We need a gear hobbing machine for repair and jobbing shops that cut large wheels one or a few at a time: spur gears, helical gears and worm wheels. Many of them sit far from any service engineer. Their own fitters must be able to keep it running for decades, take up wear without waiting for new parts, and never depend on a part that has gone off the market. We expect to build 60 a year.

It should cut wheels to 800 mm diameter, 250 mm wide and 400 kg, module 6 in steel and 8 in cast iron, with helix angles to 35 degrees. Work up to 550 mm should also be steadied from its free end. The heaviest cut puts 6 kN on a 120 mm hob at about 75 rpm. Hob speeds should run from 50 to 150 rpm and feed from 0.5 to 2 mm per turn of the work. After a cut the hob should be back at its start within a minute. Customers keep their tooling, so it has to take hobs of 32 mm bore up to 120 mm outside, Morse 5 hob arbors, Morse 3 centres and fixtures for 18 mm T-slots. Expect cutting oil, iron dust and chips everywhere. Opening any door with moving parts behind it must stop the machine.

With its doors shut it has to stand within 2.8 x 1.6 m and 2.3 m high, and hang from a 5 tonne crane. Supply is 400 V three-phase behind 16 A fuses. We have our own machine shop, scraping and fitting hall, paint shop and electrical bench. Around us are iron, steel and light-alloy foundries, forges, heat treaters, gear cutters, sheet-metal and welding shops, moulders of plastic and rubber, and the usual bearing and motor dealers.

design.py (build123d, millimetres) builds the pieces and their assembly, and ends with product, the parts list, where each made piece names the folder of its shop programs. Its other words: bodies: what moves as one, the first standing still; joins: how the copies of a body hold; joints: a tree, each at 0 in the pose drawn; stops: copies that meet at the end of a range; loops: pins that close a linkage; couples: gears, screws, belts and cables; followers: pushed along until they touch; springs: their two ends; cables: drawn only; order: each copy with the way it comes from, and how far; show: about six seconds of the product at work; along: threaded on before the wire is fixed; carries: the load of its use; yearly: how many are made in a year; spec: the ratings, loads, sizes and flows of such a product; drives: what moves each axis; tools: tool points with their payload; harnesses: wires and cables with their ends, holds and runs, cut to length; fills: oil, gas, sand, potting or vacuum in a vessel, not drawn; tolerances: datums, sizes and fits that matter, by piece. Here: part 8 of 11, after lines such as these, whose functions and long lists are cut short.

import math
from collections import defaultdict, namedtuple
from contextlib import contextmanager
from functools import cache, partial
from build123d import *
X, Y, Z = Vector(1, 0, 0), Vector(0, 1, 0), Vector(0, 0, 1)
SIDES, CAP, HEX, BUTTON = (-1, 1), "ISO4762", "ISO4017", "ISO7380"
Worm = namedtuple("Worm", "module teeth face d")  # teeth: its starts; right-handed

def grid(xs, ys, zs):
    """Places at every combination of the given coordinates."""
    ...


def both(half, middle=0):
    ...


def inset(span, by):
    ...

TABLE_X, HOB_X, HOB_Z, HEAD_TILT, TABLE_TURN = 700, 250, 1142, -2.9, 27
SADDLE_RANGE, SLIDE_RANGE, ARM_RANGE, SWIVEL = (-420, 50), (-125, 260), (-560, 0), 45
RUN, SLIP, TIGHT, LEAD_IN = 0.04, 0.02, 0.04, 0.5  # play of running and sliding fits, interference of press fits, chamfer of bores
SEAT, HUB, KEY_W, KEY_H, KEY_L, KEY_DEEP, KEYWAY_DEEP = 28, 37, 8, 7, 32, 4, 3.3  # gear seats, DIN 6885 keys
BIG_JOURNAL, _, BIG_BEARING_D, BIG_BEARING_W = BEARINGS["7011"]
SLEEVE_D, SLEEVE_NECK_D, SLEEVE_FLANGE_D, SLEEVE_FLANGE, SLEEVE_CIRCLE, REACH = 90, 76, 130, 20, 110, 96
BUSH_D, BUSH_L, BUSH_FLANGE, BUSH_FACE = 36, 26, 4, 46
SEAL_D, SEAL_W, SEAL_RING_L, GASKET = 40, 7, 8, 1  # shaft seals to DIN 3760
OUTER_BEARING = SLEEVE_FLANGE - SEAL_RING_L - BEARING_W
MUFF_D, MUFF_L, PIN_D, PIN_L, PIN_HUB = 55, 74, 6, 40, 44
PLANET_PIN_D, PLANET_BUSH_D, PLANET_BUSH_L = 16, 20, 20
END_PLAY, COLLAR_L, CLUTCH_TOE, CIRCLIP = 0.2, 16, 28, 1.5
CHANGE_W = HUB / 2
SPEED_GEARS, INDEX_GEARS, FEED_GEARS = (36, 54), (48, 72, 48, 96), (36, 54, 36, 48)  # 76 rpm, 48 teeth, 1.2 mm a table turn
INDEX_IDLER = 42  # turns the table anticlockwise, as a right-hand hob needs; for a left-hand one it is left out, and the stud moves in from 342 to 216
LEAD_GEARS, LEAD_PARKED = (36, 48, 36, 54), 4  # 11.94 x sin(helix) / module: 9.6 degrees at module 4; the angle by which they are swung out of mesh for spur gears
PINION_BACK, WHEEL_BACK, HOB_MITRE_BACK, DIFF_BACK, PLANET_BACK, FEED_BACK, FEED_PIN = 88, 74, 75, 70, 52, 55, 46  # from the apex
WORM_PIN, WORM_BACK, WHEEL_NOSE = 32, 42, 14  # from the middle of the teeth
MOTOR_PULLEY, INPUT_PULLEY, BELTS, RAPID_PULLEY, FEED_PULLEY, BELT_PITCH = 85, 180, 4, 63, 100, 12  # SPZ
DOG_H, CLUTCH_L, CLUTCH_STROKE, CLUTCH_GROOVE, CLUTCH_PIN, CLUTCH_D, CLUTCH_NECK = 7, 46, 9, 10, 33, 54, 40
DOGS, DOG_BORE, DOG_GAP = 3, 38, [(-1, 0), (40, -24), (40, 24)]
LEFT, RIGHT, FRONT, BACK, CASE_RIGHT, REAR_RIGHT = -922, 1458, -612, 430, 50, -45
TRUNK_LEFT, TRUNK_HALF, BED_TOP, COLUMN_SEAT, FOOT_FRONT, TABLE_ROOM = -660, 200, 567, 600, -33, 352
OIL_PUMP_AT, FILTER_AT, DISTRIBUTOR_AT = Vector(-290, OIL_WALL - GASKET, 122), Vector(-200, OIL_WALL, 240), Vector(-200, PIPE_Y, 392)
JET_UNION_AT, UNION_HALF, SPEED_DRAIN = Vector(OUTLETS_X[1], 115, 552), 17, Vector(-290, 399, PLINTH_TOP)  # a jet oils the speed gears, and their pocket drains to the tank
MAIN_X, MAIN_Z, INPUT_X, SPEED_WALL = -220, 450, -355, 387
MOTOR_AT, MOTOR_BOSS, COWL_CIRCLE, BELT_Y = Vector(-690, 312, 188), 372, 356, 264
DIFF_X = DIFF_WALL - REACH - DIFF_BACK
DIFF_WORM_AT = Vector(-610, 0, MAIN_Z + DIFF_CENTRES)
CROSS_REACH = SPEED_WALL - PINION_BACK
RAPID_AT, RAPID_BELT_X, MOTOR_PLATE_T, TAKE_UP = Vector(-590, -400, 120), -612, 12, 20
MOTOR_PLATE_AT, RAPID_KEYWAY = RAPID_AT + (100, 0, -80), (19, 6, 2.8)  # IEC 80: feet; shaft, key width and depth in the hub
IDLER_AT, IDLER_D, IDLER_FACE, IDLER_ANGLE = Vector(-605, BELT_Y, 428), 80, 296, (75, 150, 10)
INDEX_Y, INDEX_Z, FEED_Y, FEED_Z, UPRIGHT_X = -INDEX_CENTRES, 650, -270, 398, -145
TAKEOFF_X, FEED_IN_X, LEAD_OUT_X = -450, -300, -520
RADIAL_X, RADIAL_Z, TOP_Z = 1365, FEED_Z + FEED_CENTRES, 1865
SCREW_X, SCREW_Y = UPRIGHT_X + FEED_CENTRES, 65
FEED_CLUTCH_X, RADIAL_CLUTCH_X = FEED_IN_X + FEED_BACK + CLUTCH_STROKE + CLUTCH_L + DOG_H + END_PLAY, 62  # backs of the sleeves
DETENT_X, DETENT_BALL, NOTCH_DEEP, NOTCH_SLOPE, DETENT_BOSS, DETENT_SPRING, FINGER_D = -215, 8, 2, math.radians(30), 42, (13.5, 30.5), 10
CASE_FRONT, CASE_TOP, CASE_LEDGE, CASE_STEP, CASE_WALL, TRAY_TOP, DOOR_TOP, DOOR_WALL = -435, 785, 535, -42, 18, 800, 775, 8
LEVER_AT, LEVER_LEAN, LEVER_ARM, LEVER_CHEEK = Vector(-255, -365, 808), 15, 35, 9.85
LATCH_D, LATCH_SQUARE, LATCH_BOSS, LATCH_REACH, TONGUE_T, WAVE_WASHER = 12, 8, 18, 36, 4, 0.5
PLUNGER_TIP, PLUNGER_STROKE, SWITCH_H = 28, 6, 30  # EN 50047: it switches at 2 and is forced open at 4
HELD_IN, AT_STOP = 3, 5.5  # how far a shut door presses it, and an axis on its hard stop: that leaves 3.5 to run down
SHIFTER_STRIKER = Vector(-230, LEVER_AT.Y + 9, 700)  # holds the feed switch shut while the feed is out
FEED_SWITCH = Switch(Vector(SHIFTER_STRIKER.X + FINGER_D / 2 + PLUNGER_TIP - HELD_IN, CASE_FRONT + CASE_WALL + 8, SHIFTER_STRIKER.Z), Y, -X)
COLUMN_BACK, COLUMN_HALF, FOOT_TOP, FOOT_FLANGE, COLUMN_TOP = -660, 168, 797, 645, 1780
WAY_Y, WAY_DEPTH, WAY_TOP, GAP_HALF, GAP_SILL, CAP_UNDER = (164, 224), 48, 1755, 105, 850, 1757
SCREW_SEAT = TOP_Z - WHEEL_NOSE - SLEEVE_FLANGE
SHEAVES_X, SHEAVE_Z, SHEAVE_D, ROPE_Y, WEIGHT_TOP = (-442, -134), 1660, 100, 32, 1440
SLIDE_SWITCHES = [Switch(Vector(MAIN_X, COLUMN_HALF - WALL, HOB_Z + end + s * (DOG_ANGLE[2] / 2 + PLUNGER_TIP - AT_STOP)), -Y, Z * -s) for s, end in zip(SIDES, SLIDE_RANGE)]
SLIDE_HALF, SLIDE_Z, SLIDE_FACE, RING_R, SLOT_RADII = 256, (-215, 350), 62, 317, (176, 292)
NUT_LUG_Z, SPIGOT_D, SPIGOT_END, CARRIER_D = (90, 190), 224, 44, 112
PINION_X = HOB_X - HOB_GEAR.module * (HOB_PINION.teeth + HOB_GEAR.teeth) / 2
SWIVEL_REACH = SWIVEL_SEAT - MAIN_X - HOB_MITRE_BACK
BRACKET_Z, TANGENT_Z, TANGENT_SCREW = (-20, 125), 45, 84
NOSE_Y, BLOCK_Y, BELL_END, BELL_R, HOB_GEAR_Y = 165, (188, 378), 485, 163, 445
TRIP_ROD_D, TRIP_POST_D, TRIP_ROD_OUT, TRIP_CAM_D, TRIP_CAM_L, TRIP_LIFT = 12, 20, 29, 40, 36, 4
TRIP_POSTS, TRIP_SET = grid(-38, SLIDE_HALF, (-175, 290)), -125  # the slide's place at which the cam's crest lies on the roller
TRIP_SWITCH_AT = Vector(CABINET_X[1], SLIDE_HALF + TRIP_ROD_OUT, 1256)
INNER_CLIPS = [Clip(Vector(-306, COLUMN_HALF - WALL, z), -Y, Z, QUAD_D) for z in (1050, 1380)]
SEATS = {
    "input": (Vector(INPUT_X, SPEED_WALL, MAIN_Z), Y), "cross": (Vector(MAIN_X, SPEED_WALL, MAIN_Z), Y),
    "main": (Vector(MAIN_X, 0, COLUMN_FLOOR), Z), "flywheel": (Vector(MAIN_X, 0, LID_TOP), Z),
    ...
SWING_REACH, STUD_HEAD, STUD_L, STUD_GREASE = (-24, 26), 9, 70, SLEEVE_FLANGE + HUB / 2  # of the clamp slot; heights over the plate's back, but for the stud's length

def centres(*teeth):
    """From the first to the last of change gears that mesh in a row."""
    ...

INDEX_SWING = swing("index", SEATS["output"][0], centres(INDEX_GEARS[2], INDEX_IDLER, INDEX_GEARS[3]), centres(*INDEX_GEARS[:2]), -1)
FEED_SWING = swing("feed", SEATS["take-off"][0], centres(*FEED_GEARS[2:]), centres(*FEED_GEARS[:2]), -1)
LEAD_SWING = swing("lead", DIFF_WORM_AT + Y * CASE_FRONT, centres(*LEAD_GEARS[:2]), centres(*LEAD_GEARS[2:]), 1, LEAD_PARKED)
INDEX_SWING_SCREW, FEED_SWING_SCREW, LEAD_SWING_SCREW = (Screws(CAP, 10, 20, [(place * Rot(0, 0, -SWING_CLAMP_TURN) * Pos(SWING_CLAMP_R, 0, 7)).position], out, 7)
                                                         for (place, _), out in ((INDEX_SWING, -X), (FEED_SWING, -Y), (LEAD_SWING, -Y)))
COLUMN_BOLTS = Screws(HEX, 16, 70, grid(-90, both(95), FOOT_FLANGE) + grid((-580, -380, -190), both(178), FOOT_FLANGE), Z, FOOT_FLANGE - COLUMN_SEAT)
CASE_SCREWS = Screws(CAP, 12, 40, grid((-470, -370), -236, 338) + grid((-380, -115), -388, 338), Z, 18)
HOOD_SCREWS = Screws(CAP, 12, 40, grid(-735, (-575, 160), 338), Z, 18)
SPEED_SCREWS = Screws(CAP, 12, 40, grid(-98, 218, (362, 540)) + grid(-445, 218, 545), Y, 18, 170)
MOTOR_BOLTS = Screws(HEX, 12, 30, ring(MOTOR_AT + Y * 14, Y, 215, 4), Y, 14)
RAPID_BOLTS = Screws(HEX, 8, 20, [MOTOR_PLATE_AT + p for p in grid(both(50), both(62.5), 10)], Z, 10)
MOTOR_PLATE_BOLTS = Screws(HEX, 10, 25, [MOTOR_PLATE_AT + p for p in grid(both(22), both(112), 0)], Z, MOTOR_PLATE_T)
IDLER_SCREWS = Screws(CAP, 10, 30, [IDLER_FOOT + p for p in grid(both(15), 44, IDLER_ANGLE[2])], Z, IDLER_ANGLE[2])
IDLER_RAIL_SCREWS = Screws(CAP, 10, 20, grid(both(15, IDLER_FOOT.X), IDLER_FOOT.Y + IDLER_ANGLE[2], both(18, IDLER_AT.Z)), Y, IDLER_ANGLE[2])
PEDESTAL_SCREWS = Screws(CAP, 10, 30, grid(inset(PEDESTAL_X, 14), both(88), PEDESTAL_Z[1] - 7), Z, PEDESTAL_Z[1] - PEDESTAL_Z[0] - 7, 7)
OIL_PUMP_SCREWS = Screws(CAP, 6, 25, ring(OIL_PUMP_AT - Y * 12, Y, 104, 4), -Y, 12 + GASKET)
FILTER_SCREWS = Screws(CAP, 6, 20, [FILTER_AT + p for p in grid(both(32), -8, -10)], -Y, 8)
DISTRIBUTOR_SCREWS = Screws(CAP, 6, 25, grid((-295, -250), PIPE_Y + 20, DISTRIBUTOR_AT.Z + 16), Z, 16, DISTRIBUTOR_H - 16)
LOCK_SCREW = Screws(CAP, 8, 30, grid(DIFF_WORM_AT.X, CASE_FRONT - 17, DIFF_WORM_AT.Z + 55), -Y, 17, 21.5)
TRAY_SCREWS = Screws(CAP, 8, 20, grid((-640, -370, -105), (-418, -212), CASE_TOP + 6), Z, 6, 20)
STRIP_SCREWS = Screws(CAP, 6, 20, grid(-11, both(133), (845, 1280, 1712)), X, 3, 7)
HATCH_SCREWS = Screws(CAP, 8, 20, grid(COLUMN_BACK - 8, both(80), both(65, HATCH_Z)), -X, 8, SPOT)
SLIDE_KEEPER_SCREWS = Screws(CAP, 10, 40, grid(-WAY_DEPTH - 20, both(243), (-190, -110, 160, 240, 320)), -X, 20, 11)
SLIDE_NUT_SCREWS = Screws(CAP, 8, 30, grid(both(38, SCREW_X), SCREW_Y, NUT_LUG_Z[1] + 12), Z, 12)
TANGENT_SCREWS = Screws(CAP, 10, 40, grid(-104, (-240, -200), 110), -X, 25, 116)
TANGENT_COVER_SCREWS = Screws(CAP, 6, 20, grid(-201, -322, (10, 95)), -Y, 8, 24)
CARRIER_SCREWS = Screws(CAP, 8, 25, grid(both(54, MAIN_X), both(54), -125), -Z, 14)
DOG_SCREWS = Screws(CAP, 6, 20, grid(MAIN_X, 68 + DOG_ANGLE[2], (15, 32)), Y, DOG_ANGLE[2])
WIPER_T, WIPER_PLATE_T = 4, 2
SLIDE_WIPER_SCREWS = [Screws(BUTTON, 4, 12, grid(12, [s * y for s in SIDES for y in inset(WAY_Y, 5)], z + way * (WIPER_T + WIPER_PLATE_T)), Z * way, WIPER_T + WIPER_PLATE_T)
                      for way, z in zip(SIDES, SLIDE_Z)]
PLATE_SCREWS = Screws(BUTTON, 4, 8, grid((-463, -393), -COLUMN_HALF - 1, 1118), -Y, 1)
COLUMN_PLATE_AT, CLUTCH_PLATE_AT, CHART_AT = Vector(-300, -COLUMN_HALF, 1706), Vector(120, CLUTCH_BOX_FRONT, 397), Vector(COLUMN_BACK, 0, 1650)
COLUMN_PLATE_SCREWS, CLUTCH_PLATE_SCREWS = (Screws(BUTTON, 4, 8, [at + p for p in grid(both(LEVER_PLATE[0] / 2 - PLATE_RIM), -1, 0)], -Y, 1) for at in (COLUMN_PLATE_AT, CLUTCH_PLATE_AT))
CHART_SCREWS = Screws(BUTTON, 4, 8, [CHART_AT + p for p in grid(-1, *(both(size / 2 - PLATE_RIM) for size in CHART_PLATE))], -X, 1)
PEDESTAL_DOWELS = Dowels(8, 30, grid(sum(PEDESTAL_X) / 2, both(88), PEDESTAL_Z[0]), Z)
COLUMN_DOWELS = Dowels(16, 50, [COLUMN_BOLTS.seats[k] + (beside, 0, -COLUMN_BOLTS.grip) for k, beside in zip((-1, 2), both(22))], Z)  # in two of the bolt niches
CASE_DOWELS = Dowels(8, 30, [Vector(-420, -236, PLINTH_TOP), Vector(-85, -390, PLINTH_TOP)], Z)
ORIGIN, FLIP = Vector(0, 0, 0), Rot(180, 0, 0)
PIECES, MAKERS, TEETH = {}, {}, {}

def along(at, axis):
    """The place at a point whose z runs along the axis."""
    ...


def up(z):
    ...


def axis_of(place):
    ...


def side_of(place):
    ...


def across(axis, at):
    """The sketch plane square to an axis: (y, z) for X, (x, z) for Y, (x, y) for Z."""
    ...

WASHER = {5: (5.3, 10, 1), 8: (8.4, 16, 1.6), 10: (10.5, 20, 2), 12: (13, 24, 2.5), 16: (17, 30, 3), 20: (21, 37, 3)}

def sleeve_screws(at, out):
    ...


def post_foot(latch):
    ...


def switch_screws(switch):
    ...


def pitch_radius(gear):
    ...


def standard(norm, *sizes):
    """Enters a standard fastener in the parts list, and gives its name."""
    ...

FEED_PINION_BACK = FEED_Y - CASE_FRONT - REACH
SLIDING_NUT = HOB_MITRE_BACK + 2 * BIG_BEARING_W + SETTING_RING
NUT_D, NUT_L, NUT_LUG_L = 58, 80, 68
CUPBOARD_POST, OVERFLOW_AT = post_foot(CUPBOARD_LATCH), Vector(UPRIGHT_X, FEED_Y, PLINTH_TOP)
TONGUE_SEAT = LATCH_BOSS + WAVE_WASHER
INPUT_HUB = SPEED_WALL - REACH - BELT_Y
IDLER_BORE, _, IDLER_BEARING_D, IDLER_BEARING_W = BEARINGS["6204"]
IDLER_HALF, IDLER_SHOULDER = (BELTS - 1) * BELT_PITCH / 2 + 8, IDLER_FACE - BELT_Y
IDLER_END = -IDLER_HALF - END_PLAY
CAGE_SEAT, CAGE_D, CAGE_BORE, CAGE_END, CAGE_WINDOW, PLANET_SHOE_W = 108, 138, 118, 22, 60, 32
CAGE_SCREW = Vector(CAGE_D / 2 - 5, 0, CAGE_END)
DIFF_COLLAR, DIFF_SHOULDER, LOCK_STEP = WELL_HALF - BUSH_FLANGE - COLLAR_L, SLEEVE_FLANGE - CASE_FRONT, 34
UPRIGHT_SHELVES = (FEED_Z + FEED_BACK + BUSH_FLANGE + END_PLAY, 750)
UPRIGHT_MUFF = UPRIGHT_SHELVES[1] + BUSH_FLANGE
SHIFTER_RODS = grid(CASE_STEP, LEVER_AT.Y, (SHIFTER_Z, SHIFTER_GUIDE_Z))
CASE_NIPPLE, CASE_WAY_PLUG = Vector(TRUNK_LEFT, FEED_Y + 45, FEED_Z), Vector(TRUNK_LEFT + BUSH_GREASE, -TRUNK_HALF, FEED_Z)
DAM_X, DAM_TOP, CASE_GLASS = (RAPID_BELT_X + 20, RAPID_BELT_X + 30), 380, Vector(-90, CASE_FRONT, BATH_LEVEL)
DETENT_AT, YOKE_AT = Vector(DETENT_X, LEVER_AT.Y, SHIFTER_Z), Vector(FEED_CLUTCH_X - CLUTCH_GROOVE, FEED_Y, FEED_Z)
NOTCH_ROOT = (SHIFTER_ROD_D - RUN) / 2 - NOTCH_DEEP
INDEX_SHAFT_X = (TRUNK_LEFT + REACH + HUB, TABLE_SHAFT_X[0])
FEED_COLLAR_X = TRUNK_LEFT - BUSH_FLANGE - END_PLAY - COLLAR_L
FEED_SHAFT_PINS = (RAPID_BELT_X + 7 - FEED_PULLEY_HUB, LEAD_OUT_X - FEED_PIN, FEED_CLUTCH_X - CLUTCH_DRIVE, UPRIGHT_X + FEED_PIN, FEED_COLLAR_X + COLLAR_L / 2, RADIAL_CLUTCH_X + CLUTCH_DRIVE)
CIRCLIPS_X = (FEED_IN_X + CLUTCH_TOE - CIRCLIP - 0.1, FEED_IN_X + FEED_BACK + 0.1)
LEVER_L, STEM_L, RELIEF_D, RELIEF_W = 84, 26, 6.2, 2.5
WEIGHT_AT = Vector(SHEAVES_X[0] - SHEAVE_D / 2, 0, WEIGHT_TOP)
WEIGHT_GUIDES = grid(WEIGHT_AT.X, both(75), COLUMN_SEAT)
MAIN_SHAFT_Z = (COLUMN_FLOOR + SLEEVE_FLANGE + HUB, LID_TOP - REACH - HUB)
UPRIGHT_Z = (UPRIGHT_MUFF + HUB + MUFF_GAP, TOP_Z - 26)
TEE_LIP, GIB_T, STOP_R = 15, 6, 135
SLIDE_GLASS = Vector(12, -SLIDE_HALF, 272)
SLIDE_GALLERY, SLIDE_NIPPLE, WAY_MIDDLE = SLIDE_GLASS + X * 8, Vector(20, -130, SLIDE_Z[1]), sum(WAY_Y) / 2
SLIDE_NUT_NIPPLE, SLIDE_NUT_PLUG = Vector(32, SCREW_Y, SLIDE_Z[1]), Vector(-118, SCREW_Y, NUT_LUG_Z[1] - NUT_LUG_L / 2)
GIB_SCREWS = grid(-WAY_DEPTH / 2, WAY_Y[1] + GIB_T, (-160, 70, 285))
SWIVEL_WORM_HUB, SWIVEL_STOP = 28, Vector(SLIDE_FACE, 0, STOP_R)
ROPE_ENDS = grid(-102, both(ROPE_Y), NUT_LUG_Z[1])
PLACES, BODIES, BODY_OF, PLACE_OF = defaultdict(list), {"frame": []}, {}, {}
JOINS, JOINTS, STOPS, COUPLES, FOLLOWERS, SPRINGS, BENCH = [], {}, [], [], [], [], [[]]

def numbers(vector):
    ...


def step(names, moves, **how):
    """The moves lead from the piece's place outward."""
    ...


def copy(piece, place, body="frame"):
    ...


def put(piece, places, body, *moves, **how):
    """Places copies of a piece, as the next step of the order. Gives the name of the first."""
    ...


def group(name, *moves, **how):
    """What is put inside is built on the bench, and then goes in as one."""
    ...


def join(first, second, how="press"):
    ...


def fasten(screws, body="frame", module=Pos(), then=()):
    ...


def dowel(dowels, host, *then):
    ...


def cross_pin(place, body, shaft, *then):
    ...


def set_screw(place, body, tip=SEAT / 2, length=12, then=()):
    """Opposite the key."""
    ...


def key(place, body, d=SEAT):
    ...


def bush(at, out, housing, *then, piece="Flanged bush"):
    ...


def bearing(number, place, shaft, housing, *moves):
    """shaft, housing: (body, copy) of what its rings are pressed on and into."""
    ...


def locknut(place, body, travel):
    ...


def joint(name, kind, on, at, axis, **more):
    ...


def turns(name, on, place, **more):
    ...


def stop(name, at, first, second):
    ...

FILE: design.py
def follower(name, on, place, span, rider, track):
    """A slide along the place's z that a spring pushes outward until the rider meets its track."""
    joint(name, "slide", on, place.position, axis_of(place), range=list(span))
    FOLLOWERS.append({"joint": name, "between": [rider, track], "toward": 1})


def pitch_centre(piece, place):
    gear = TEETH[piece]
    return (place * up(gear.module * getattr(gear, "mate", 0) / 2)).position


def contact(first, first_place, second, second_place):
    """For each of two gears in mesh: the way its teeth move at the pitch point, and how many pitches behind that point a tooth lies."""
    pair = [(first, first_place), (second, second_place)]
    (wheel, place), other = pair[::-1] if isinstance(TEETH[first], Worm) else pair
    way = pitch_centre(*other) - pitch_centre(wheel, place)
    point = pitch_centre(wheel, place) + (way - axis_of(place) * way.dot(axis_of(place))).normalized() * pitch_radius(TEETH[wheel])
    for piece, place in pair:
        local = (place.inverse() * Pos(point)).position
        phase = math.atan2(local.Y, local.X) * TEETH[piece].teeth / (2 * math.pi)
        yield (-axis_of(place) if isinstance(TEETH[piece], Worm) else axis_of(place).cross(point - place.position)), phase


def timed(shaft, piece, seat, mate, mate_place):
    """The shaft's place, turned by less than a tooth so that its gear on that seat meshes with the mate."""
    (way, phase), (mate_way, mate_phase) = contact(piece, shaft * seat, mate, mate_place)
    error = (phase - math.copysign(1, way.dot(mate_way)) * mate_phase) % 1 - 0.5
    return shaft * Rot(0, 0, axis_of(seat).Z * error * 360 / TEETH[piece].teeth)


def sense(name):
    """1 if the copy's own axis runs as that of its joint, else -1."""
    return math.copysign(1, axis_of(PLACE_OF[name]).dot(Vector(JOINTS[BODY_OF[name]]["axis"])))


def couple(follower, driver, ratio=None, **how):
    COUPLES.append({"follows": BODY_OF[follower], "drive": BODY_OF[driver], **({"ratio": ratio} if ratio else {}), "between": [follower, driver], **how})


def mesh(follower, driver):
    first, second = (name.rpartition("-")[0] for name in (follower, driver))
    (way, _), (driver_way, _) = contact(first, PLACE_OF[follower], second, PLACE_OF[driver])
    couple(follower, driver, math.copysign(TEETH[second].teeth / TEETH[first].teeth, way.dot(driver_way)) * sense(follower) * sense(driver))


def end_washer(place, body, *then):
    put("End washer", place, body, axis_of(place) * 14, *then)
    put(standard(HEX, 10, 25), place * up(5), body, axis_of(place) * 26, *then)


def end_gears(end, body, pieces, *then, washer=True):
    """Keys pieces (name, seat) on a shaft end, whose z runs outward from the bearing. Gives the copy that has teeth, or else the first."""
    key(end * up((HUB - 1) / 2), body)
    names = [put(piece, end * seat, body, axis_of(end) * (HUB + 1), *then) for piece, seat in pieces]
    if washer:
        end_washer(end * up(HUB), body, *then)
    return next((name for name, (piece, _) in zip(names, pieces) if TEETH[piece]), names[0])


def inner_end(reach=REACH):
    return up(-reach) * FLIP


OUTER_END = up(SLEEVE_FLANGE)


def bevel_seat(back):
    return up(back) * FLIP


def sleeve_unit(body, on, seat, shaft, sleeve="Bearing sleeve", spindle="Stub shaft", reach=REACH, sealed=True):
    """A shaft in its sleeve, on two ball bearings."""
    housing = put(sleeve, seat, on)
    axle = put(spindle, shaft, body, axis_of(seat) * (reach + 60))
    bearing("6206", shaft * up(-reach), (body, axle), (on, housing), axis_of(seat) * -60)
    bearing("6206", shaft * up(OUTER_BEARING), (body, axle), (on, housing), axis_of(seat) * 65)
    put("Seal ring", shaft * up(SLEEVE_FLANGE - SEAL_RING_L), body, axis_of(seat) * 50)
    if sealed:
        join(put("Sleeve seal", seat * up(SLEEVE_FLANGE - SEAL_W), on, axis_of(seat) * 50), housing)
    turns(body, on, shaft)
    return axle


@contextmanager
def sleeve_group(name, body, shaft, *moves, then=(), **kind):
    """Builds a shaft unit on the bench, with what is put inside, and screws it into its seat in the frame."""
    with group(f"{name} unit", *moves):
        sleeve_unit(body, "frame", along(*SEATS[name]), shaft, **kind)
        yield
    fasten(sleeve_screws(*SEATS[name]), then=then)


def muff(end, body, screw_at=12):
    name = end_gears(end, body, [("Muff coupling", Pos())], washer=False)
    set_screw(end * up(screw_at), body)
    return name


def change_name(teeth):
    return f"Change gear {teeth}"


def change_gears(shaft, body, inner=None, outer=None):
    """A shaft end takes two change gears, or one and a spacer."""
    pieces = [(change_name(teeth) if teeth else "Gear spacer", up(z)) for teeth, z in ((inner, 0), (outer, CHANGE_W))]
    return end_gears(shaft * OUTER_END, body, pieces)


def timed_train(driver, swung, teeth, driven, idler=None):
    """The places of the stud, of the idler's stud if there is one, and of the driven shaft of four change gears."""
    (plate, distance), names, outer = swung, [change_name(n) for n in teeth], OUTER_END * up(CHANGE_W)
    studs, last = [timed(plate * Pos(distance, 0, 0), names[1], OUTER_END, names[0], driver * OUTER_END)], names[2]
    if idler:
        studs.append(timed(plate * Pos(centres(idler, teeth[3]), 0, 0), change_name(idler), outer, last, studs[0] * outer))
        last = change_name(idler)
    return *studs, timed(along(*SEATS[driven]), names[3], outer, last, studs[-1] * outer)


def hang_plate(piece, swung, screw, studs):
    """A swing plate with its studs (place, body)."""
    plate, out = swung[0], axis_of(swung[0])
    with group(f"{studs[0][1]} plate", out * 70):
        put(piece, plate, "frame")
        put("Gear stud", [plate * Pos((place.position - plate.position).length, 0, STUD_HEAD) for place, _ in studs], "frame", out * -80)
    fasten(screw)


def stud_gears(place, body, inner, outer):
    """A stud with two change gears, or one and a spacer, on its bush."""
    out = axis_of(place)
    put("Stud sleeve", place, "frame", out * 70)
    with group(f"{body} bush", out * 60):
        put("Stud bush", place * OUTER_END, body)
        key(place * OUTER_END * up(HUB / 2), body)
    gears = [put(change_name(teeth) if teeth else "Gear spacer", place * OUTER_END * up(z), body, out * (65 - z)) for teeth, z in ((inner, 0), (outer, CHANGE_W))]
    put("Large washer", place * up(SLEEVE_FLANGE + HUB + 0.1), "frame", out * 25)
    put(standard("ISO4032", 12), place * up(SLEEVE_FLANGE + HUB + 5.1), "frame", out * 25)
    put("Grease nipple", place * up(STUD_HEAD + STUD_L), "frame", out * 15)
    turns(body, "frame", place)
    return gears


def gear_train(piece, teeth, swung, screw, driver, studs, driven, idler=None):
    """A swing plate and four change gears, with an idler before the last if there is a second stud. driver, studs, driven: (place, body)."""
    hang_plate(piece, swung, screw, studs)
    first = change_gears(*driver, inner=teeth[0])
    second, last = stud_gears(*studs[0], *teeth[1:3])
    mesh(second, first)
    if idler:
        third, last = last, stud_gears(*studs[1], None, idler)[1]
        mesh(last, third)
    mesh(change_gears(*driven, outer=teeth[3]), last)


def lever(seat, body, rod="Lever rod", length=LEVER_L):
    put(rod, seat, body, axis_of(seat) * 12)
    return put("Ball knob", seat * up(length), body, axis_of(seat) * 14)


def screwed_in(piece, at, out, body="frame", module=Pos()):
    place = module * along(at, out)
    return put(piece, place, body, axis_of(place) * 25)


def wipers(piece, points, screws, body, module):
    places = [module * along(at, screws.out) for at in points]
    put(piece, places, body, side_of(places[0]) * 40)
    put(f"{piece} plate", [place * up(WIPER_T) for place in places], body, side_of(places[0]) * 40)
    fasten(screws, body, module)


def hung_door(piece, hinge, frame, out, opening, latch=None, knob="Door knob", after=None, gasket=None):
    """A door that drops onto two pins, and swings until it meets the frame."""
    body = piece.lower()
    for z in hinge.heights:
        join(put(standard("ISO2338", 8, 40), Pos(hinge.x, hinge.y, z - 20), "frame", Z * 25), frame)
    if latch and latch.post:
        screwed_in(f"{latch.post} latch post", post_foot(latch), out)
    with group(body, Z * 22, out * 200):
        door = put(piece, Pos(), body)
        if gasket:
            join(put(gasket, Pos(), body, out * -20), door, "glue")
        if latch:
            after = {door_latch(latch, knob, body): 90}
    joint(body, "hinge", "frame", Vector(hinge.x, hinge.y, hinge.heights[0]), Z * math.copysign(1, opening), range=[0, abs(opening)], holds_by="hand", lifts_off=True, after=after)
    return door


def door_latch(latch, knob, door):
    body, place = door.replace("door", "latch"), Location(Plane(latch.knob, x_dir=latch.way, z_dir=latch.out))
    back = place * up(-TONGUE_SEAT - TONGUE_T)
    put(knob, place, body, latch.out * 30)
    washer = put("Latch spring washer", place * up(-TONGUE_SEAT), door, latch.out * -10)
    tongue = put("Latch tongue", back, body, latch.out * -10)
    put(standard("ISO7089", 5), back * FLIP, body, latch.out * -10)
    put(standard(CAP, 5, 16), back * FLIP * up(WASHER[5][2]), body, latch.out * -15)
    turns(body, door, place, holds_by=[washer, tongue])
    return body


def limit_switch(switch, body, striker, pressed=0, then=(), pieces=("Limit switch", "Switch plunger"), aside=()):
    place = Location(Plane(switch.at, x_dir=switch.way, z_dir=switch.out))
    plunger = copy(pieces[1], place * Pos(-pressed, 0, 0), body)
    step([copy(pieces[0], place), plunger], [*aside, switch.out * 60, *then])
    fasten(switch_screws(switch), then=then)
    follower(body, "frame", along(switch.at + switch.out * SWITCH_H / 2, switch.way), (pressed - PLUNGER_STROKE, pressed), plunger, striker)


def fit_trip_rod(body, module, posts, dog, place, screw_at):
    """The rod is pushed through its posts and its dog, and each is clamped on it by a set screw."""
    way = (posts[1] - posts[0]).normalized()
    put("Trip rod post", [module * Location(Plane(at, x_dir=way, z_dir=Y)) for at in posts], body, Y * 20)
    name = put(dog, module * place, body, Y * 120)
    put("Trip rod", module * along(posts[0] + Y * TRIP_ROD_OUT, way), body, way * 600)
    for at in (screw_at, *(post + Y * TRIP_ROD_OUT for post in posts)):
        screwed_in(standard("ISO4026", 8, 12), at + Y * (TRIP_ROD_D / 2 + 12), Y, body, module)
    return name


# ---------------------------------------------------------------- modules and shafts, turned so that all teeth mesh
SLIDE, SADDLE = up(HOB_Z), Pos(TABLE_X, 0, 0)
HEAD = SLIDE * Rot(HEAD_TILT, 0, 0)
MITRE_SEAT, SIDE_SEAT = bevel_seat(HOB_MITRE_BACK), inner_end() * bevel_seat(DIFF_BACK)

MAIN = along(*SEATS["main"])
MAIN_BEVEL = ("Bevel wheel", MAIN * inner_end() * bevel_seat(WHEEL_BACK))
CROSS = timed(along(*SEATS["cross"]), "Bevel pinion", inner_end(CROSS_REACH) * bevel_seat(PINION_BACK), *MAIN_BEVEL)
INPUT_GEAR, CROSS_GEAR = (f"Speed gear {teeth}" for teeth in SPEED_GEARS)
INPUT = timed(along(*SEATS["input"]), INPUT_GEAR, OUTER_END, CROSS_GEAR, CROSS * OUTER_END)

SLIDING = SLIDE * along((MAIN_X, 0, 0), -Z)
SWIVEL_SHAFT = timed(SLIDE * along(*SEATS["swivel"]), "Hob mitre gear", inner_end(SWIVEL_REACH) * MITRE_SEAT, "Sliding mitre gear", SLIDING)
PINION_END = up(HOB_MITRE_BACK) * FLIP
PINION = timed(HEAD * along((PINION_X, 0, 0), Y), "Hob mitre gear", PINION_END * MITRE_SEAT, "Hob mitre gear", SWIVEL_SHAFT * OUTER_END * MITRE_SEAT)
SPINDLE = timed(HEAD * along((HOB_X, 0, 0), Y), "Spindle gear", up(HOB_GEAR_Y), "Pinion shaft", PINION * up(HOB_GEAR_Y))

SUN = timed(along(*SEATS["sun"]), "Bevel pinion", OUTER_END * bevel_seat(PINION_BACK), *MAIN_BEVEL)
CAGE, DIFF_WORM = along((DIFF_X, 0, MAIN_Z), X), along(DIFF_WORM_AT, -Y)
PLANETS = [timed(CAGE * along(ORIGIN, X * s), "Planet gear", Pos(), "Side gear", SUN * SIDE_SEAT) for s in SIDES]
OUTPUT = timed(along(*SEATS["output"]), "Side gear", SIDE_SEAT, "Planet gear", PLANETS[0])
INDEX_STUD, IDLER_STUD, INDEX = timed_train(OUTPUT, INDEX_SWING, INDEX_GEARS, "index", INDEX_IDLER)
INDEX_LINE = INDEX * FLIP * up(-TRUNK_LEFT)  # on this and the other lines, z is the machine's own coordinate
TABLE = timed(SADDLE * Rot(0, 0, TABLE_TURN), "Index wheel", up(INDEX_Z), "Index worm", INDEX_LINE * up(TABLE_X))

TAKEOFF = timed(along(*SEATS["take-off"]), "Feed wheel", inner_end() * up(WHEEL_NOSE), "Feed worm", INDEX_LINE * up(TAKEOFF_X))
FEED_STUD, FEED_IN = timed_train(TAKEOFF, FEED_SWING, FEED_GEARS, "feed")
FEED_LINE, FEED_PINION_SEAT = along((0, FEED_Y, FEED_Z), X), inner_end() * bevel_seat(FEED_PINION_BACK)
CLUTCH_GEAR = timed(FEED_LINE * up(FEED_IN_X) * Rot(0, 0, 60), "Clutch mitre gear", Pos(), "Feed mitre pinion", FEED_IN * FEED_PINION_SEAT)
LEAD_OUT = timed(along(*SEATS["lead"]), "Feed mitre pinion", FEED_PINION_SEAT, "Feed mitre gear", FEED_LINE * up(LEAD_OUT_X) * FLIP)
LEAD_STUD = timed(LEAD_SWING[0] * Pos(LEAD_SWING[1], 0, 0), change_name(LEAD_GEARS[1]), OUTER_END, change_name(LEAD_GEARS[0]), LEAD_OUT * OUTER_END)
UPRIGHT_LINE = timed(Pos(UPRIGHT_X, FEED_Y, 0), "Feed mitre gear", up(FEED_Z), "Feed mitre gear", FEED_LINE * up(UPRIGHT_X))
TANGENT = UPRIGHT_LINE * up(HOB_Z + TANGENT_Z) * FLIP
TANGENT_OUT = timed(along(TANGENT.position, Y) * Rot(0, 0, 90), "Feed mitre gear", Pos(), "Take-off gear", TANGENT)
TOP_GEAR_SEAT = up(FEED_Y) * FLIP * Rot(0, 0, 180 / DOGS)
TOP_LINE = timed(along((UPRIGHT_X, 0, TOP_Z), Y), "Clutch mitre gear", TOP_GEAR_SEAT, "Feed mitre gear", UPRIGHT_LINE * up(TOP_Z) * FLIP)
SCREW_WHEEL_SEAT = up(WHEEL_NOSE)
SCREW = timed(Pos(SCREW_X, SCREW_Y, SCREW_SEAT) * Rot(0, 0, 180), "Feed wheel", OUTER_END * SCREW_WHEEL_SEAT, "Feed worm", TOP_LINE * up(SCREW_Y))
ROD_LINE = FEED_LINE * Rot(0, 0, 180)
RADIAL_WORM = timed(along((RADIAL_X, 0, FEED_Z), Y), "Feed mitre gear", up(FEED_Y), "Feed mitre gear", ROD_LINE * up(RADIAL_X))
RADIAL_LINE = timed(along((0, 0, RADIAL_Z), X), "Screw wheel", up(RADIAL_X), "Feed worm", RADIAL_WORM)


# ---------------------------------------------------------------- order of assembly
def fit_differential():
    with group("differential", Z * 260):
        cage = put("Differential cage", CAGE, "frame")
        wheel_place = timed(CAGE * up(DIFF_WORM_AT.X - DIFF_X), "Differential wheel", Pos(), "Feed worm", DIFF_WORM)
        join(put("Differential wheel", wheel_place, "frame", X * -40), cage)
        put("Planet shoe", [CAGE * Rot(0, 0, turn) for turn in (0, 180)], "frame", X * 70)
        planets = []
        for place, body in zip(PLANETS, ("lower planet", "upper planet")):
            with group(body, X * 70):
                planets.append(put("Planet gear", place, body))
                join(put("Planet bush", place * up(PLANET_BACK - PLANET_BUSH_L - 1), body, axis_of(place) * 25), planets[-1])
        put("Planet pin", Pos(CAGE.position), "frame", Z * CAGE_D)
        put(standard("ISO4026", 5, 12), CAGE * Pos(CAGE_SCREW.X, 0, (PLANET_PIN_D - RUN) / 2 + 12), "frame", X * 20)
    with sleeve_group("output", "differential output", OUTPUT, X * -170):
        output = end_gears(OUTPUT * inner_end(), "differential output", [("Side gear", bevel_seat(DIFF_BACK))])
    dowel(PEDESTAL_DOWELS, BED)
    put("Sun pedestal", Pos(), "frame", Z * 270)
    fasten(PEDESTAL_SCREWS)
    with sleeve_group("sun", "sun shaft", SUN, X * 148, Z * 240, then=(X * 70, Z * 240), sealed=False):
        sun = end_gears(SUN * inner_end(), "sun shaft", [("Side gear", bevel_seat(DIFF_BACK))])
        pinion = end_gears(SUN * OUTER_END, "sun shaft", [("Bevel pinion", bevel_seat(PINION_BACK))])
    for planet in planets:
        turns(BODY_OF[planet], "frame", PLACE_OF[planet])
        mesh(planet, sun)
    mesh(output, planets[0])
    for s in SIDES:
        bush(DIFF_WORM_AT + Y * s * (DIFF_COLLAR + COLLAR_L + BUSH_FLANGE), Y * -s, BED)
    put("Feed worm", DIFF_WORM, "frame", Z * 90)
    put("Collar", [DIFF_WORM * up(z) for z in (DIFF_COLLAR, -DIFF_COLLAR - COLLAR_L)], "frame", Z * 90)
    shaft = put("Differential worm shaft", DIFF_WORM, "frame", Y * -390)
    for z in (WORM_PIN, *both(DIFF_COLLAR + COLLAR_L / 2)):
        cross_pin(DIFF_WORM * up(z), "frame", shaft)
    return pinion


def fit_oil_supply():
    with group("oil pump", Y * -140, X * 125, Y * -420):
        pump = put("Oil pump", along(OIL_PUMP_AT, -Y), "frame")
        put("Pump gasket", along(OIL_PUMP_AT, Y), "frame", Y * 140)
        pipe = put("Pump pipe", Pos(), "frame", Z * 20)
        oil_filter = put("Oil filter", Pos(FILTER_AT), "frame", X * 20)
        join(pipe, pump)
        join(pipe, oil_filter)
    fasten(OIL_PUMP_SCREWS)
    fasten(FILTER_SCREWS, then=(Y * -70, Z * -50, Y * -400))
    pipe = put("Filter pipe", Pos(), "frame", Y * 38, Z * 380)
    distributor = put("Oil distributor", Pos(DISTRIBUTOR_AT), "frame", Z * 220)
    join(pipe, oil_filter)
    join(pipe, distributor)
    fasten(DISTRIBUTOR_SCREWS)
    for name in ("Differential oil pipe", "Gear case oil pipe", "Bevel oil pipe"):
        join(put(name, Pos(), "frame", Z * 220), distributor)
    with group("speed gear pipe", Z * 220):
        pipe = put("Speed gear pipe", Pos(), "frame")
        union = put("Pipe union", along(JET_UNION_AT, Y), "frame", Y * 20)
    jet = put("Speed gear jet", Pos(), "frame", Y * 320)
    for pair in ((pipe, distributor), (pipe, union), (jet, union)):
        join(*pair)


def fit_idler():
    place = along(IDLER_AT, Y)
    with group("idler", Z * 40, X * -40, Z * 200):
        idler = put("Idler pulley", place, "idler")
        seats = ("frame", "Idler stud-1"), ("idler", idler)
        bearing("6204", place * up(IDLER_HALF - IDLER_BEARING_W), *seats, Y * 20)
        put("Idler stud", place, "frame", Y * 70)  # a tube through the empty seat backs the inner ring
        bearing("6204", place * up(-IDLER_HALF), *seats, Y * -35)  # pressed by both rings at once
        put("Idler rail", Pos(), "frame", Y * 35)
        put("Idler bracket", Pos(), "frame", Y * 35)
        fasten(IDLER_RAIL_SCREWS)
        for end in (place * up(IDLER_END) * FLIP, place * up(IDLER_SHOULDER + IDLER_ANGLE[2])):
            put(standard("ISO7089", 12), end, "frame", axis_of(end) * 25)
            put(standard("ISO4032", 12), end * up(WASHER[12][2]), "frame", axis_of(end) * 25)
    fasten(IDLER_SCREWS)
    turns("idler", "frame", place)
    return idler


def fit_main_drive():
    with group("speed gearbox", Y * 200):
        put("Speed gearbox", Pos(), "frame")
        with sleeve_group("cross", "cross shaft", CROSS, Y * 400, sleeve="Cross sleeve", spindle="Cross shaft", reach=CROSS_REACH):
            pinion = end_gears(CROSS * inner_end(CROSS_REACH), "cross shaft", [("Bevel pinion", bevel_seat(PINION_BACK))])
        pulley = put("Input pulley", INPUT * inner_end() * up(INPUT_HUB), "input shaft", Z * -30, X * -230)
        with sleeve_group("input", "input shaft", INPUT, Y * 190):
            key(INPUT * inner_end() * up((HUB - 1) / 2), "input shaft")
        end_washer(INPUT * inner_end() * up(HUB), "input shaft")
    fasten(SPEED_SCREWS)
    mesh(end_gears(INPUT * OUTER_END, "input shaft", [(INPUT_GEAR, Pos())]), end_gears(CROSS * OUTER_END, "cross shaft", [(CROSS_GEAR, Pos())]))
    motor = along(MOTOR_AT, -Y)
    with group("main motor", Y * 220):
        step([copy("Main motor", motor), copy("Main motor shaft", motor, "main motor")], [])
        driver = put("Motor pulley", motor * up(MOTOR_AT.Y - BELT_Y), "main motor", Y * -65)
        end_washer(motor * up(60), "main motor")
    for seat in MOTOR_BOLTS.seats:
        fasten(MOTOR_BOLTS._replace(seats=[seat]), then=((seat - MOTOR_AT - Y * MOTOR_BOLTS.grip) / 4, Y * 320))
    turns("main motor", "frame", motor)
    idler = fit_idler()
    belt = put("Main belt", [Location(across(Y, BELT_Y + (k - (BELTS - 1) / 2) * BELT_PITCH)) for k in range(BELTS)], "frame", in_place="wound")
    couple(driver, pulley, belt=belt)
    couple(idler, pulley, belt=belt)
    return pinion

def fit_column():
    dowel(COLUMN_DOWELS, BED)
    with group("column", Z * 200):
        column = put("Column", Pos(), "frame")
        with sleeve_group("main", "main shaft", MAIN, Z * 420, X * 300, sealed=False):
            muff(MAIN * OUTER_END, "main shaft")
        limit_switch(SLIDE_SWITCHES[0], "lower slide switch", "Trip dog-1", then=[Y * -60, X * 300])
        for k, clip in enumerate(INNER_CLIPS, 1):
            fit_clip(f"inner clip {k}", clip, then=[Y * -60, X * 380])
        wheel = end_gears(MAIN * inner_end(), "main shaft", [("Bevel wheel", bevel_seat(WHEEL_BACK))])
    for seats, way in ((COLUMN_BOLTS.seats[:2], X), (COLUMN_BOLTS.seats[2::2], -Y), (COLUMN_BOLTS.seats[3::2], Y)):
        fasten(COLUMN_BOLTS._replace(seats=seats), then=[way * 80])
    put("Cover strip", [Pos(0, y, FOOT_TOP) for y in both(STRIP_SCREWS.seats[-1].Y)], "frame", X * 30)
    fasten(STRIP_SCREWS)
    put("Column hatch", Pos(), "frame", X * -30)
    fasten(HATCH_SCREWS)
    put("Rating plate", along(sum(PLATE_SCREWS.seats, ORIGIN) / 2 + Y * PLATE_SCREWS.grip, -Y), "frame", Y * -20)
    fasten(PLATE_SCREWS)
    for piece, at, screws in (("Lever plate", COLUMN_PLATE_AT, COLUMN_PLATE_SCREWS), ("Gear chart", CHART_AT, CHART_SCREWS)):
        put(piece, along(at, screws.out), "frame", screws.out * 20)
        fasten(screws)
    return column, wheel


def fit_slide():
    with group("hob slide", Z * 880):
        slide = put("Hob slide", SLIDE, "slide")
        with group("swivel unit", X * 280):
            sleeve_unit("swivel shaft", "slide", SLIDE * along(*SEATS["swivel"]), SWIVEL_SHAFT, "Swivel sleeve", "Swivel shaft", SWIVEL_REACH)
        fasten(sleeve_screws(*SEATS["swivel"]), "slide", SLIDE)
        mitre = end_gears(SWIVEL_SHAFT * inner_end(SWIVEL_REACH), "swivel shaft", [("Hob mitre gear", MITRE_SEAT)])
        with group("mitre carrier", Z * -100):
            carrier = put("Mitre carrier", SLIDING, "slide")
            seats = ("sliding mitre", "Sliding mitre gear-1"), ("slide", carrier)
            bearing("7011", SLIDING * up(HOB_MITRE_BACK), *seats, Z * 25)
            sliding = put("Sliding mitre gear", SLIDING, "sliding mitre", Z * 70)
            put("Setting ring", SLIDING * up(HOB_MITRE_BACK + BIG_BEARING_W), "sliding mitre", Z * -50)
            bearing("7011", SLIDING * up(SLIDING_NUT - BIG_BEARING_W), *seats, Z * -35)
            locknut(SLIDING * up(SLIDING_NUT), "sliding mitre", 20)
        fasten(CARRIER_SCREWS, "slide", SLIDE)
        nut = put("Feed nut", SLIDE * Pos(SCREW_X, SCREW_Y, NUT_LUG_Z[1]), "slide", Z * NUT_L)
        fasten(SLIDE_NUT_SCREWS, "slide", SLIDE)
        put("Rope terminal", [SLIDE * Pos(p) for p in ROPE_ENDS], "slide", Z * 30)
        join(put(standard("ISO2338", 12, 40), SLIDE * along(SWIVEL_STOP - X * 30, X), "slide", X * 35), slide)
        screwed_in("Sight glass", SLIDE_GLASS, -Y, "slide", SLIDE)
        for at in (SLIDE_NIPPLE, SLIDE_NUT_NIPPLE):
            screwed_in("Oil nipple", at, Z, "slide", SLIDE)
        screwed_in(standard("ISO4026", 8, 12), SLIDE_NUT_PLUG, -X, "slide", SLIDE)
        put("Trip dog", SLIDE, "slide", Y * 20)
        fasten(DOG_SCREWS, "slide", SLIDE)
    limit_switch(SLIDE_SWITCHES[1], "upper slide switch", "Trip dog-1", then=[Z * 420])
    put("Slide gib", SLIDE * Pos(-WAY_DEPTH / 2, WAY_Y[1] + GIB_T, 0), "slide", Z * 570)
    put(standard("ISO4026", 8, 30), [SLIDE * along(p + Y * 28, Y) for p in GIB_SCREWS], "slide", Y * 32)
    for piece, z in (("Upper keeper", 240), ("Lower keeper", -150)):
        put(piece, [SLIDE * along((-WAY_DEPTH, s * SLIDE_KEEPER_SCREWS.seats[-1].Y, z), -X) * Rot(0, 0, 90 + 90 * s) for s in SIDES], "slide", X * -40)
    fasten(SLIDE_KEEPER_SCREWS, "slide", SLIDE)
    for screws, z in zip(SLIDE_WIPER_SCREWS, SLIDE_Z):
        wipers("Way wiper", grid(0, both(WAY_MIDDLE), z), screws, "slide", SLIDE)
    cam_at = Vector(TRIP_POSTS[0].X, TRIP_SWITCH_AT.Y, TRIP_SWITCH_AT.Z - HOB_Z - TRIP_SET)
    fit_trip_rod("slide", SLIDE, TRIP_POSTS, "Trip cam", Pos(cam_at) * Rot(0, 0, -90), cam_at)
    with group("main spline shaft", Z * 1130):
        foot = Pos(MAIN_X, 0, MAIN_SHAFT_Z[0])
        spline = put("Main spline shaft", foot, "main shaft")
        for z in inset((0, MAIN_SHAFT_Z[1] - MAIN_SHAFT_Z[0]), 18):
            key(foot * up(z), "main shaft")
    joint("slide", "slide", "frame", SLIDE.position, Z, range=list(SLIDE_RANGE))
    for end, casting in zip(SLIDE_RANGE, (COLUMN, "Column cap-1")):
        stop("slide", end, slide, casting)
    turns("sliding mitre", "slide", SLIDING)
    mesh(sliding, mitre)
    couple(spline, sliding, -1)
    return nut


def fit_counterweight():
    for at in WEIGHT_GUIDES:
        join(put("Weight guide", Pos(at), "frame", Z * 1200), COLUMN)
    with group("counterweight", Z * 880):
        put("Counterweight", Pos(WEIGHT_AT), "counterweight")
        put("Rope terminal", [Pos(WEIGHT_AT + Y * y) for y in both(ROPE_Y)], "counterweight", Z * 30)
    for x, body in zip(SHEAVES_X, ("rear roller", "front roller")):
        place = along((x, 0, SHEAVE_Z), -Y)
        put("Rope roller", place, body, Z * 180)
        join(put("Roller axle", place * up(COLUMN_HALF), "frame", Y * -340), COLUMN)
        turns(body, "frame", place)
    joint("counterweight", "slide", "frame", WEIGHT_AT, -Z, range=list(SLIDE_RANGE))
    COUPLES.append({"follows": "counterweight", "drive": "slide", "ratio": 1, "cable": True})


def fit_index_shaft(case):
    with sleeve_group("take-off", "take-off shaft", TAKEOFF, Y * -150):
        pass
    wheel = end_gears(TAKEOFF * inner_end(), "take-off shaft", [("Feed wheel", up(WHEEL_NOSE))])
    worm = put("Feed worm", INDEX_LINE * up(TAKEOFF_X), "index shaft", Z * 170)
    bush((CASE_STEP, INDEX_Y, INDEX_Z), X, case)
    shaft = put("Index shaft", INDEX_LINE * up(INDEX_SHAFT_X[0]), "index shaft", X * 530)
    cross_pin(INDEX_LINE * up(TAKEOFF_X + WORM_PIN), "index shaft", shaft)
    key(INDEX_LINE * up(INDEX_SHAFT_X[0] + 18), "index shaft")
    with sleeve_group("index", "index shaft", INDEX, X * -180):
        muff(INDEX * inner_end(), "index shaft")
    set_screw(INDEX * inner_end() * up(MUFF_L - 12), "index shaft", then=(X * -20, Y * 50, Z * 250))
    key(INDEX_LINE * up(INDEX_SHAFT_X[1] - 18), "index shaft")
    put("Muff coupling", INDEX_LINE * up(INDEX_SHAFT_X[1] - HUB), "index shaft", X * 40)
    set_screw(INDEX_LINE * up(INDEX_SHAFT_X[1] - HUB + 12), "index shaft")
    mesh(wheel, worm)


def dog_clutch(body, sleeve, pin, way):
    joint(body, "slide", "feed shaft", PLACE_OF[sleeve].position, way, range=[0, CLUTCH_STROKE])
    for end in (0, CLUTCH_STROKE):
        stop(body, end, sleeve, pin)


def fit_shifter(case, above):
    with group("shifter", above):
        shifter = put("Shifter", Pos(), "shifter")
        striker = put(standard("ISO2338", FINGER_D, 45), along(SHIFTER_STRIKER, -Y), "shifter", Y * -25)
        join(striker, shifter)
        sleeve = put("Clutch sleeve", FEED_LINE * up(FEED_CLUTCH_X) * FLIP, "feed clutch", Y * 50)
    rod, guide = (put("Shifter rod", along((DETENT_X, p.Y, p.Z), X), "frame", X * 400) for p in SHIFTER_RODS)
    join(rod, case)
    join(guide, case)
    centre, (foot, head) = DETENT_AT + Y * (NOTCH_ROOT + DETENT_BALL / 2 / math.cos(NOTCH_SLOPE)), (DETENT_AT + Y * y for y in DETENT_SPRING)
    detent = put("Detent ball", Pos(centre), "detent", Y * 45, above)
    spring = put("Detent spring", along(foot, Y), "shifter", Y * 40, above)
    put(standard("ISO4026", 10, 12), along(head + Y * 12, Y), "shifter", Y * 20, above)
    joint("shifter", "slide", "frame", DETENT_AT, -X, range=[0, CLUTCH_STROKE], holds_by=[detent, rod])
    for end in (0, CLUTCH_STROKE):
        stop("shifter", end, shifter, case)
    follower("detent", "shifter", along(centre, -Y), (-NOTCH_DEEP, 0), detent, rod)
    SPRINGS.append({"copy": spring, "from": ["shifter", numbers(head)], "to": ["detent", numbers(foot)]})
    return shifter, sleeve, striker


def fit_feed_shaft(case):
    above = Z * 450
    for z, out in zip(UPRIGHT_SHELVES, (-Z, Z)):
        bush((UPRIGHT_X, FEED_Y, z), out, case, X * -100, above)
    bush((TRUNK_LEFT, FEED_Y, FEED_Z), -X, case, piece="Grooved bush")
    bush((CASE_RIGHT, FEED_Y, FEED_Z), X, case)
    screwed_in("Grease nipple", CASE_NIPPLE, -X)
    screwed_in(standard("ISO4026", 5, 12), CASE_WAY_PLUG - Y, Y)
    upright = put("Feed mitre gear", UPRIGHT_LINE * up(FEED_Z), "upright shaft", X * -80, above)
    lower_shaft = put("Lower upright shaft", UPRIGHT_LINE * up(FEED_Z), "upright shaft", above)
    cross_pin(UPRIGHT_LINE * up(FEED_Z + FEED_PIN) * Rot(0, 0, 180), "upright shaft", lower_shaft, X * -30, above)
    key(UPRIGHT_LINE * up(UPRIGHT_MUFF + HUB - 18), "upright shaft")
    put("Muff coupling", UPRIGHT_LINE * up(UPRIGHT_MUFF), "upright shaft", Z * 40)
    set_screw(UPRIGHT_LINE * up(UPRIGHT_MUFF + 12), "upright shaft")
    mitres = [put("Feed mitre gear", FEED_LINE * up(LEAD_OUT_X) * FLIP, "feed shaft", above),
              put("Feed mitre gear", FEED_LINE * up(UPRIGHT_X), "feed shaft", X * 30, Y * -75, X * -160, above)]
    shifter, sleeve, striker = fit_shifter(case, above)
    pulley = put("Feed pulley", FEED_LINE * up(RAPID_BELT_X), "feed shaft", X * 7, Z * 48, Y * 150)
    loose = put("Clutch mitre gear", CLUTCH_GEAR, "clutch gear", above)
    put("Circlip", FEED_LINE * up(CIRCLIPS_X[0]), "feed shaft", X * -20)
    put("Circlip", FEED_LINE * up(CIRCLIPS_X[1]), "feed shaft", X * 7.2, Z * 60)
    shaft = put("Feed shaft", FEED_LINE, "feed shaft", X * 740)
    pins = [cross_pin(FEED_LINE * up(x), "feed shaft", shaft, Z * 12, Y * -60, X * (TAKEOFF_X - x), above) for x in FEED_SHAFT_PINS[:-2]]
    put("Collar", FEED_LINE * up(FEED_COLLAR_X), "feed shaft", X * -25)
    cross_pin(FEED_LINE * up(FEED_SHAFT_PINS[-2]), "feed shaft", shaft)
    with sleeve_group("feed", "feed input", FEED_IN, Y * -160):
        pinion = end_gears(FEED_IN * inner_end(), "feed input", [("Feed mitre pinion", bevel_seat(FEED_PINION_BACK))])
    with sleeve_group("lead", "lead shaft", LEAD_OUT, Y * -160):
        lead_pinion = end_gears(LEAD_OUT * inner_end(), "lead shaft", [("Feed mitre pinion", bevel_seat(FEED_PINION_BACK))])
    for body, place in (("feed shaft", FEED_LINE), ("upright shaft", UPRIGHT_LINE * up(UPRIGHT_MUFF)), ("clutch gear", CLUTCH_GEAR)):
        turns(body, "frame", place)
    mesh(loose, pinion)
    mesh(lead_pinion, mitres[0])
    mesh(mitres[1], upright)
    dog_clutch("feed clutch", sleeve, pins[2], -X)
    couple(sleeve, shifter, 1)
    limit_switch(FEED_SWITCH, "feed switch", striker, HELD_IN, [Y * 24, X * -56, Y * 10, Z * 120], ("Feed switch", "Feed switch plunger"), [X * 25])
    return pulley


def fit_lead_train():
    """Set for spur gears: the lock is on, and the plate is swung clear of the last gear. For helical work the lock comes off and the plate is swung into mesh."""
    end = DIFF_WORM * up(DIFF_SHOULDER)
    put("Collar", end * up(-COLLAR_L), "frame", Y * -60)
    cross_pin(end * up(-COLLAR_L / 2), "frame", "Differential worm shaft-1")
    end_gears(end, "frame", [("Differential lock", Pos())], washer=False)
    fasten(LOCK_SCREW)
    hang_plate("Swing plate", LEAD_SWING, LEAD_SWING_SCREW, [(LEAD_STUD, "lead stud")])
    first = change_gears(LEAD_OUT, "lead shaft", inner=LEAD_GEARS[0])
    mesh(stud_gears(LEAD_STUD, "lead stud", *LEAD_GEARS[1:3])[0], first)
    put(change_name(LEAD_GEARS[3]), end * up(CHANGE_W), "frame", Y * -HUB)
    end_washer(end * up(HUB), "frame")


def fit_gear_case():
    with group("gear case", Y * -330):
        case = put("Gear case", Pos(), "frame")
        pulley = fit_feed_shaft(case)
        fit_index_shaft(case)
        join(put("Overflow pipe", Pos(OVERFLOW_AT), "frame", Z * -60), case)
        screwed_in("Sight glass", CASE_GLASS, -Y)
    dowel(CASE_DOWELS, BED, X * -40, Z * 470)
    for seat in reversed(CASE_SCREWS.seats[:2]):
        fasten(CASE_SCREWS._replace(seats=[seat]), then=(X * (TAKEOFF_X - 10 - seat.X), Z * 470))
    for seat, inward in zip(CASE_SCREWS.seats[2:], (18, -18)):
        fasten(CASE_SCREWS._replace(seats=[seat]), then=(Vector(inward, -8, 0), Z * 290, X * (TAKEOFF_X - inward - seat.X), Y * 25, Z * 180))
    motor = along(RAPID_AT, -X)
    with group("rapid motor", Z * 30, X * -180, Y * -380):
        step([copy("Rapid motor", motor), copy("Rapid motor shaft", motor, "rapid motor")], [])
        driver = put("Rapid pulley", motor * up(RAPID_AT.X - RAPID_BELT_X), "rapid motor", X * -45)
        set_screw(PLACE_OF[driver] * up(-14), "rapid motor", 9.5)
        put("Motor plate", Pos(MOTOR_PLATE_AT), "frame", Z * -20)
        fasten(RAPID_BOLTS)
    fasten(MOTOR_PLATE_BOLTS, then=(Z * 100, X * -215, Z * 90, Y * -380))
    turns("rapid motor", "frame", motor)
    couple(driver, pulley, belt=put("Rapid belt", Location(across(X, RAPID_BELT_X)), "frame", in_place="wound"))
    with group("tray lid", Z * 60):
        lid = put("Tray lid", Pos(), "frame")
        handle = put("Feed lever", Pos(LEVER_AT - Y * 0.25) * Rot(0, -LEVER_LEAN, 0), "feed lever", Z * 70)
        washer = put("Wave washer", along(LEVER_AT + Y * 9.6, Y), "frame", Z * 25)
        join(put(standard("ISO2338", 8, 60), along(LEVER_AT - Y * 30, Y), "frame", Y * -65), lid)
    fasten(TRAY_SCREWS)
    joint("feed lever", "hinge", "frame", LEVER_AT, Y, range=[0, LEVER_LEAN - 0.1], holds_by=[washer, handle])
    housing = put("Index housing", Pos(), "frame", X * -120)
    fasten(HOOD_SCREWS)
    gear_train("Index swing plate", INDEX_GEARS, INDEX_SWING, INDEX_SWING_SCREW, (OUTPUT, "differential output"), [(INDEX_STUD, "index stud"), (IDLER_STUD, "index idler")],
               (INDEX, "index shaft"), INDEX_IDLER)
    gear_train("Swing plate", FEED_GEARS, FEED_SWING, FEED_SWING_SCREW, (TAKEOFF, "take-off shaft"), [(FEED_STUD, "feed stud")], (FEED_IN, "feed input"))
    fit_lead_train()
    return case, housing


def fit_upright_shaft():
    with group("upright shaft", Z * 45, Y * -250):
        put("Take-off bracket", SLIDE, "slide")
        gear = put("Take-off gear", TANGENT, "tangential take-off", Z * 59, Y * -100)
        mitre = put("Feed mitre gear", TANGENT_OUT, "tangential output", Z * 14.5, Y * -120)
        cross_pin(TANGENT_OUT * up(FEED_PIN), "tangential output", put("Take-off stud", TANGENT_OUT, "tangential output", Y * 70))
        put("Take-off collar", TANGENT, "tangential take-off", Z * -45)
        shaft = put("Upright shaft", UPRIGHT_LINE * up(UPRIGHT_Z[0]), "upright shaft", Z * 490)
        dog = set_screw(TANGENT * up(TANGENT_SCREW), "tangential take-off", SEAT / 2 - KEY_DEEP + 0.5, 20)
        key(UPRIGHT_LINE * up(UPRIGHT_Z[0] + 18), "upright shaft")
    fasten(TANGENT_SCREWS, "slide", SLIDE)
    put("Take-off cover", SLIDE, "slide", Y * -30)
    fasten(TANGENT_COVER_SCREWS, "slide", SLIDE)
    turns("tangential take-off", "slide", TANGENT)
    turns("tangential output", "slide", TANGENT_OUT)
    couple(dog, shaft, -1)
    mesh(mitre, gear)
    return shaft
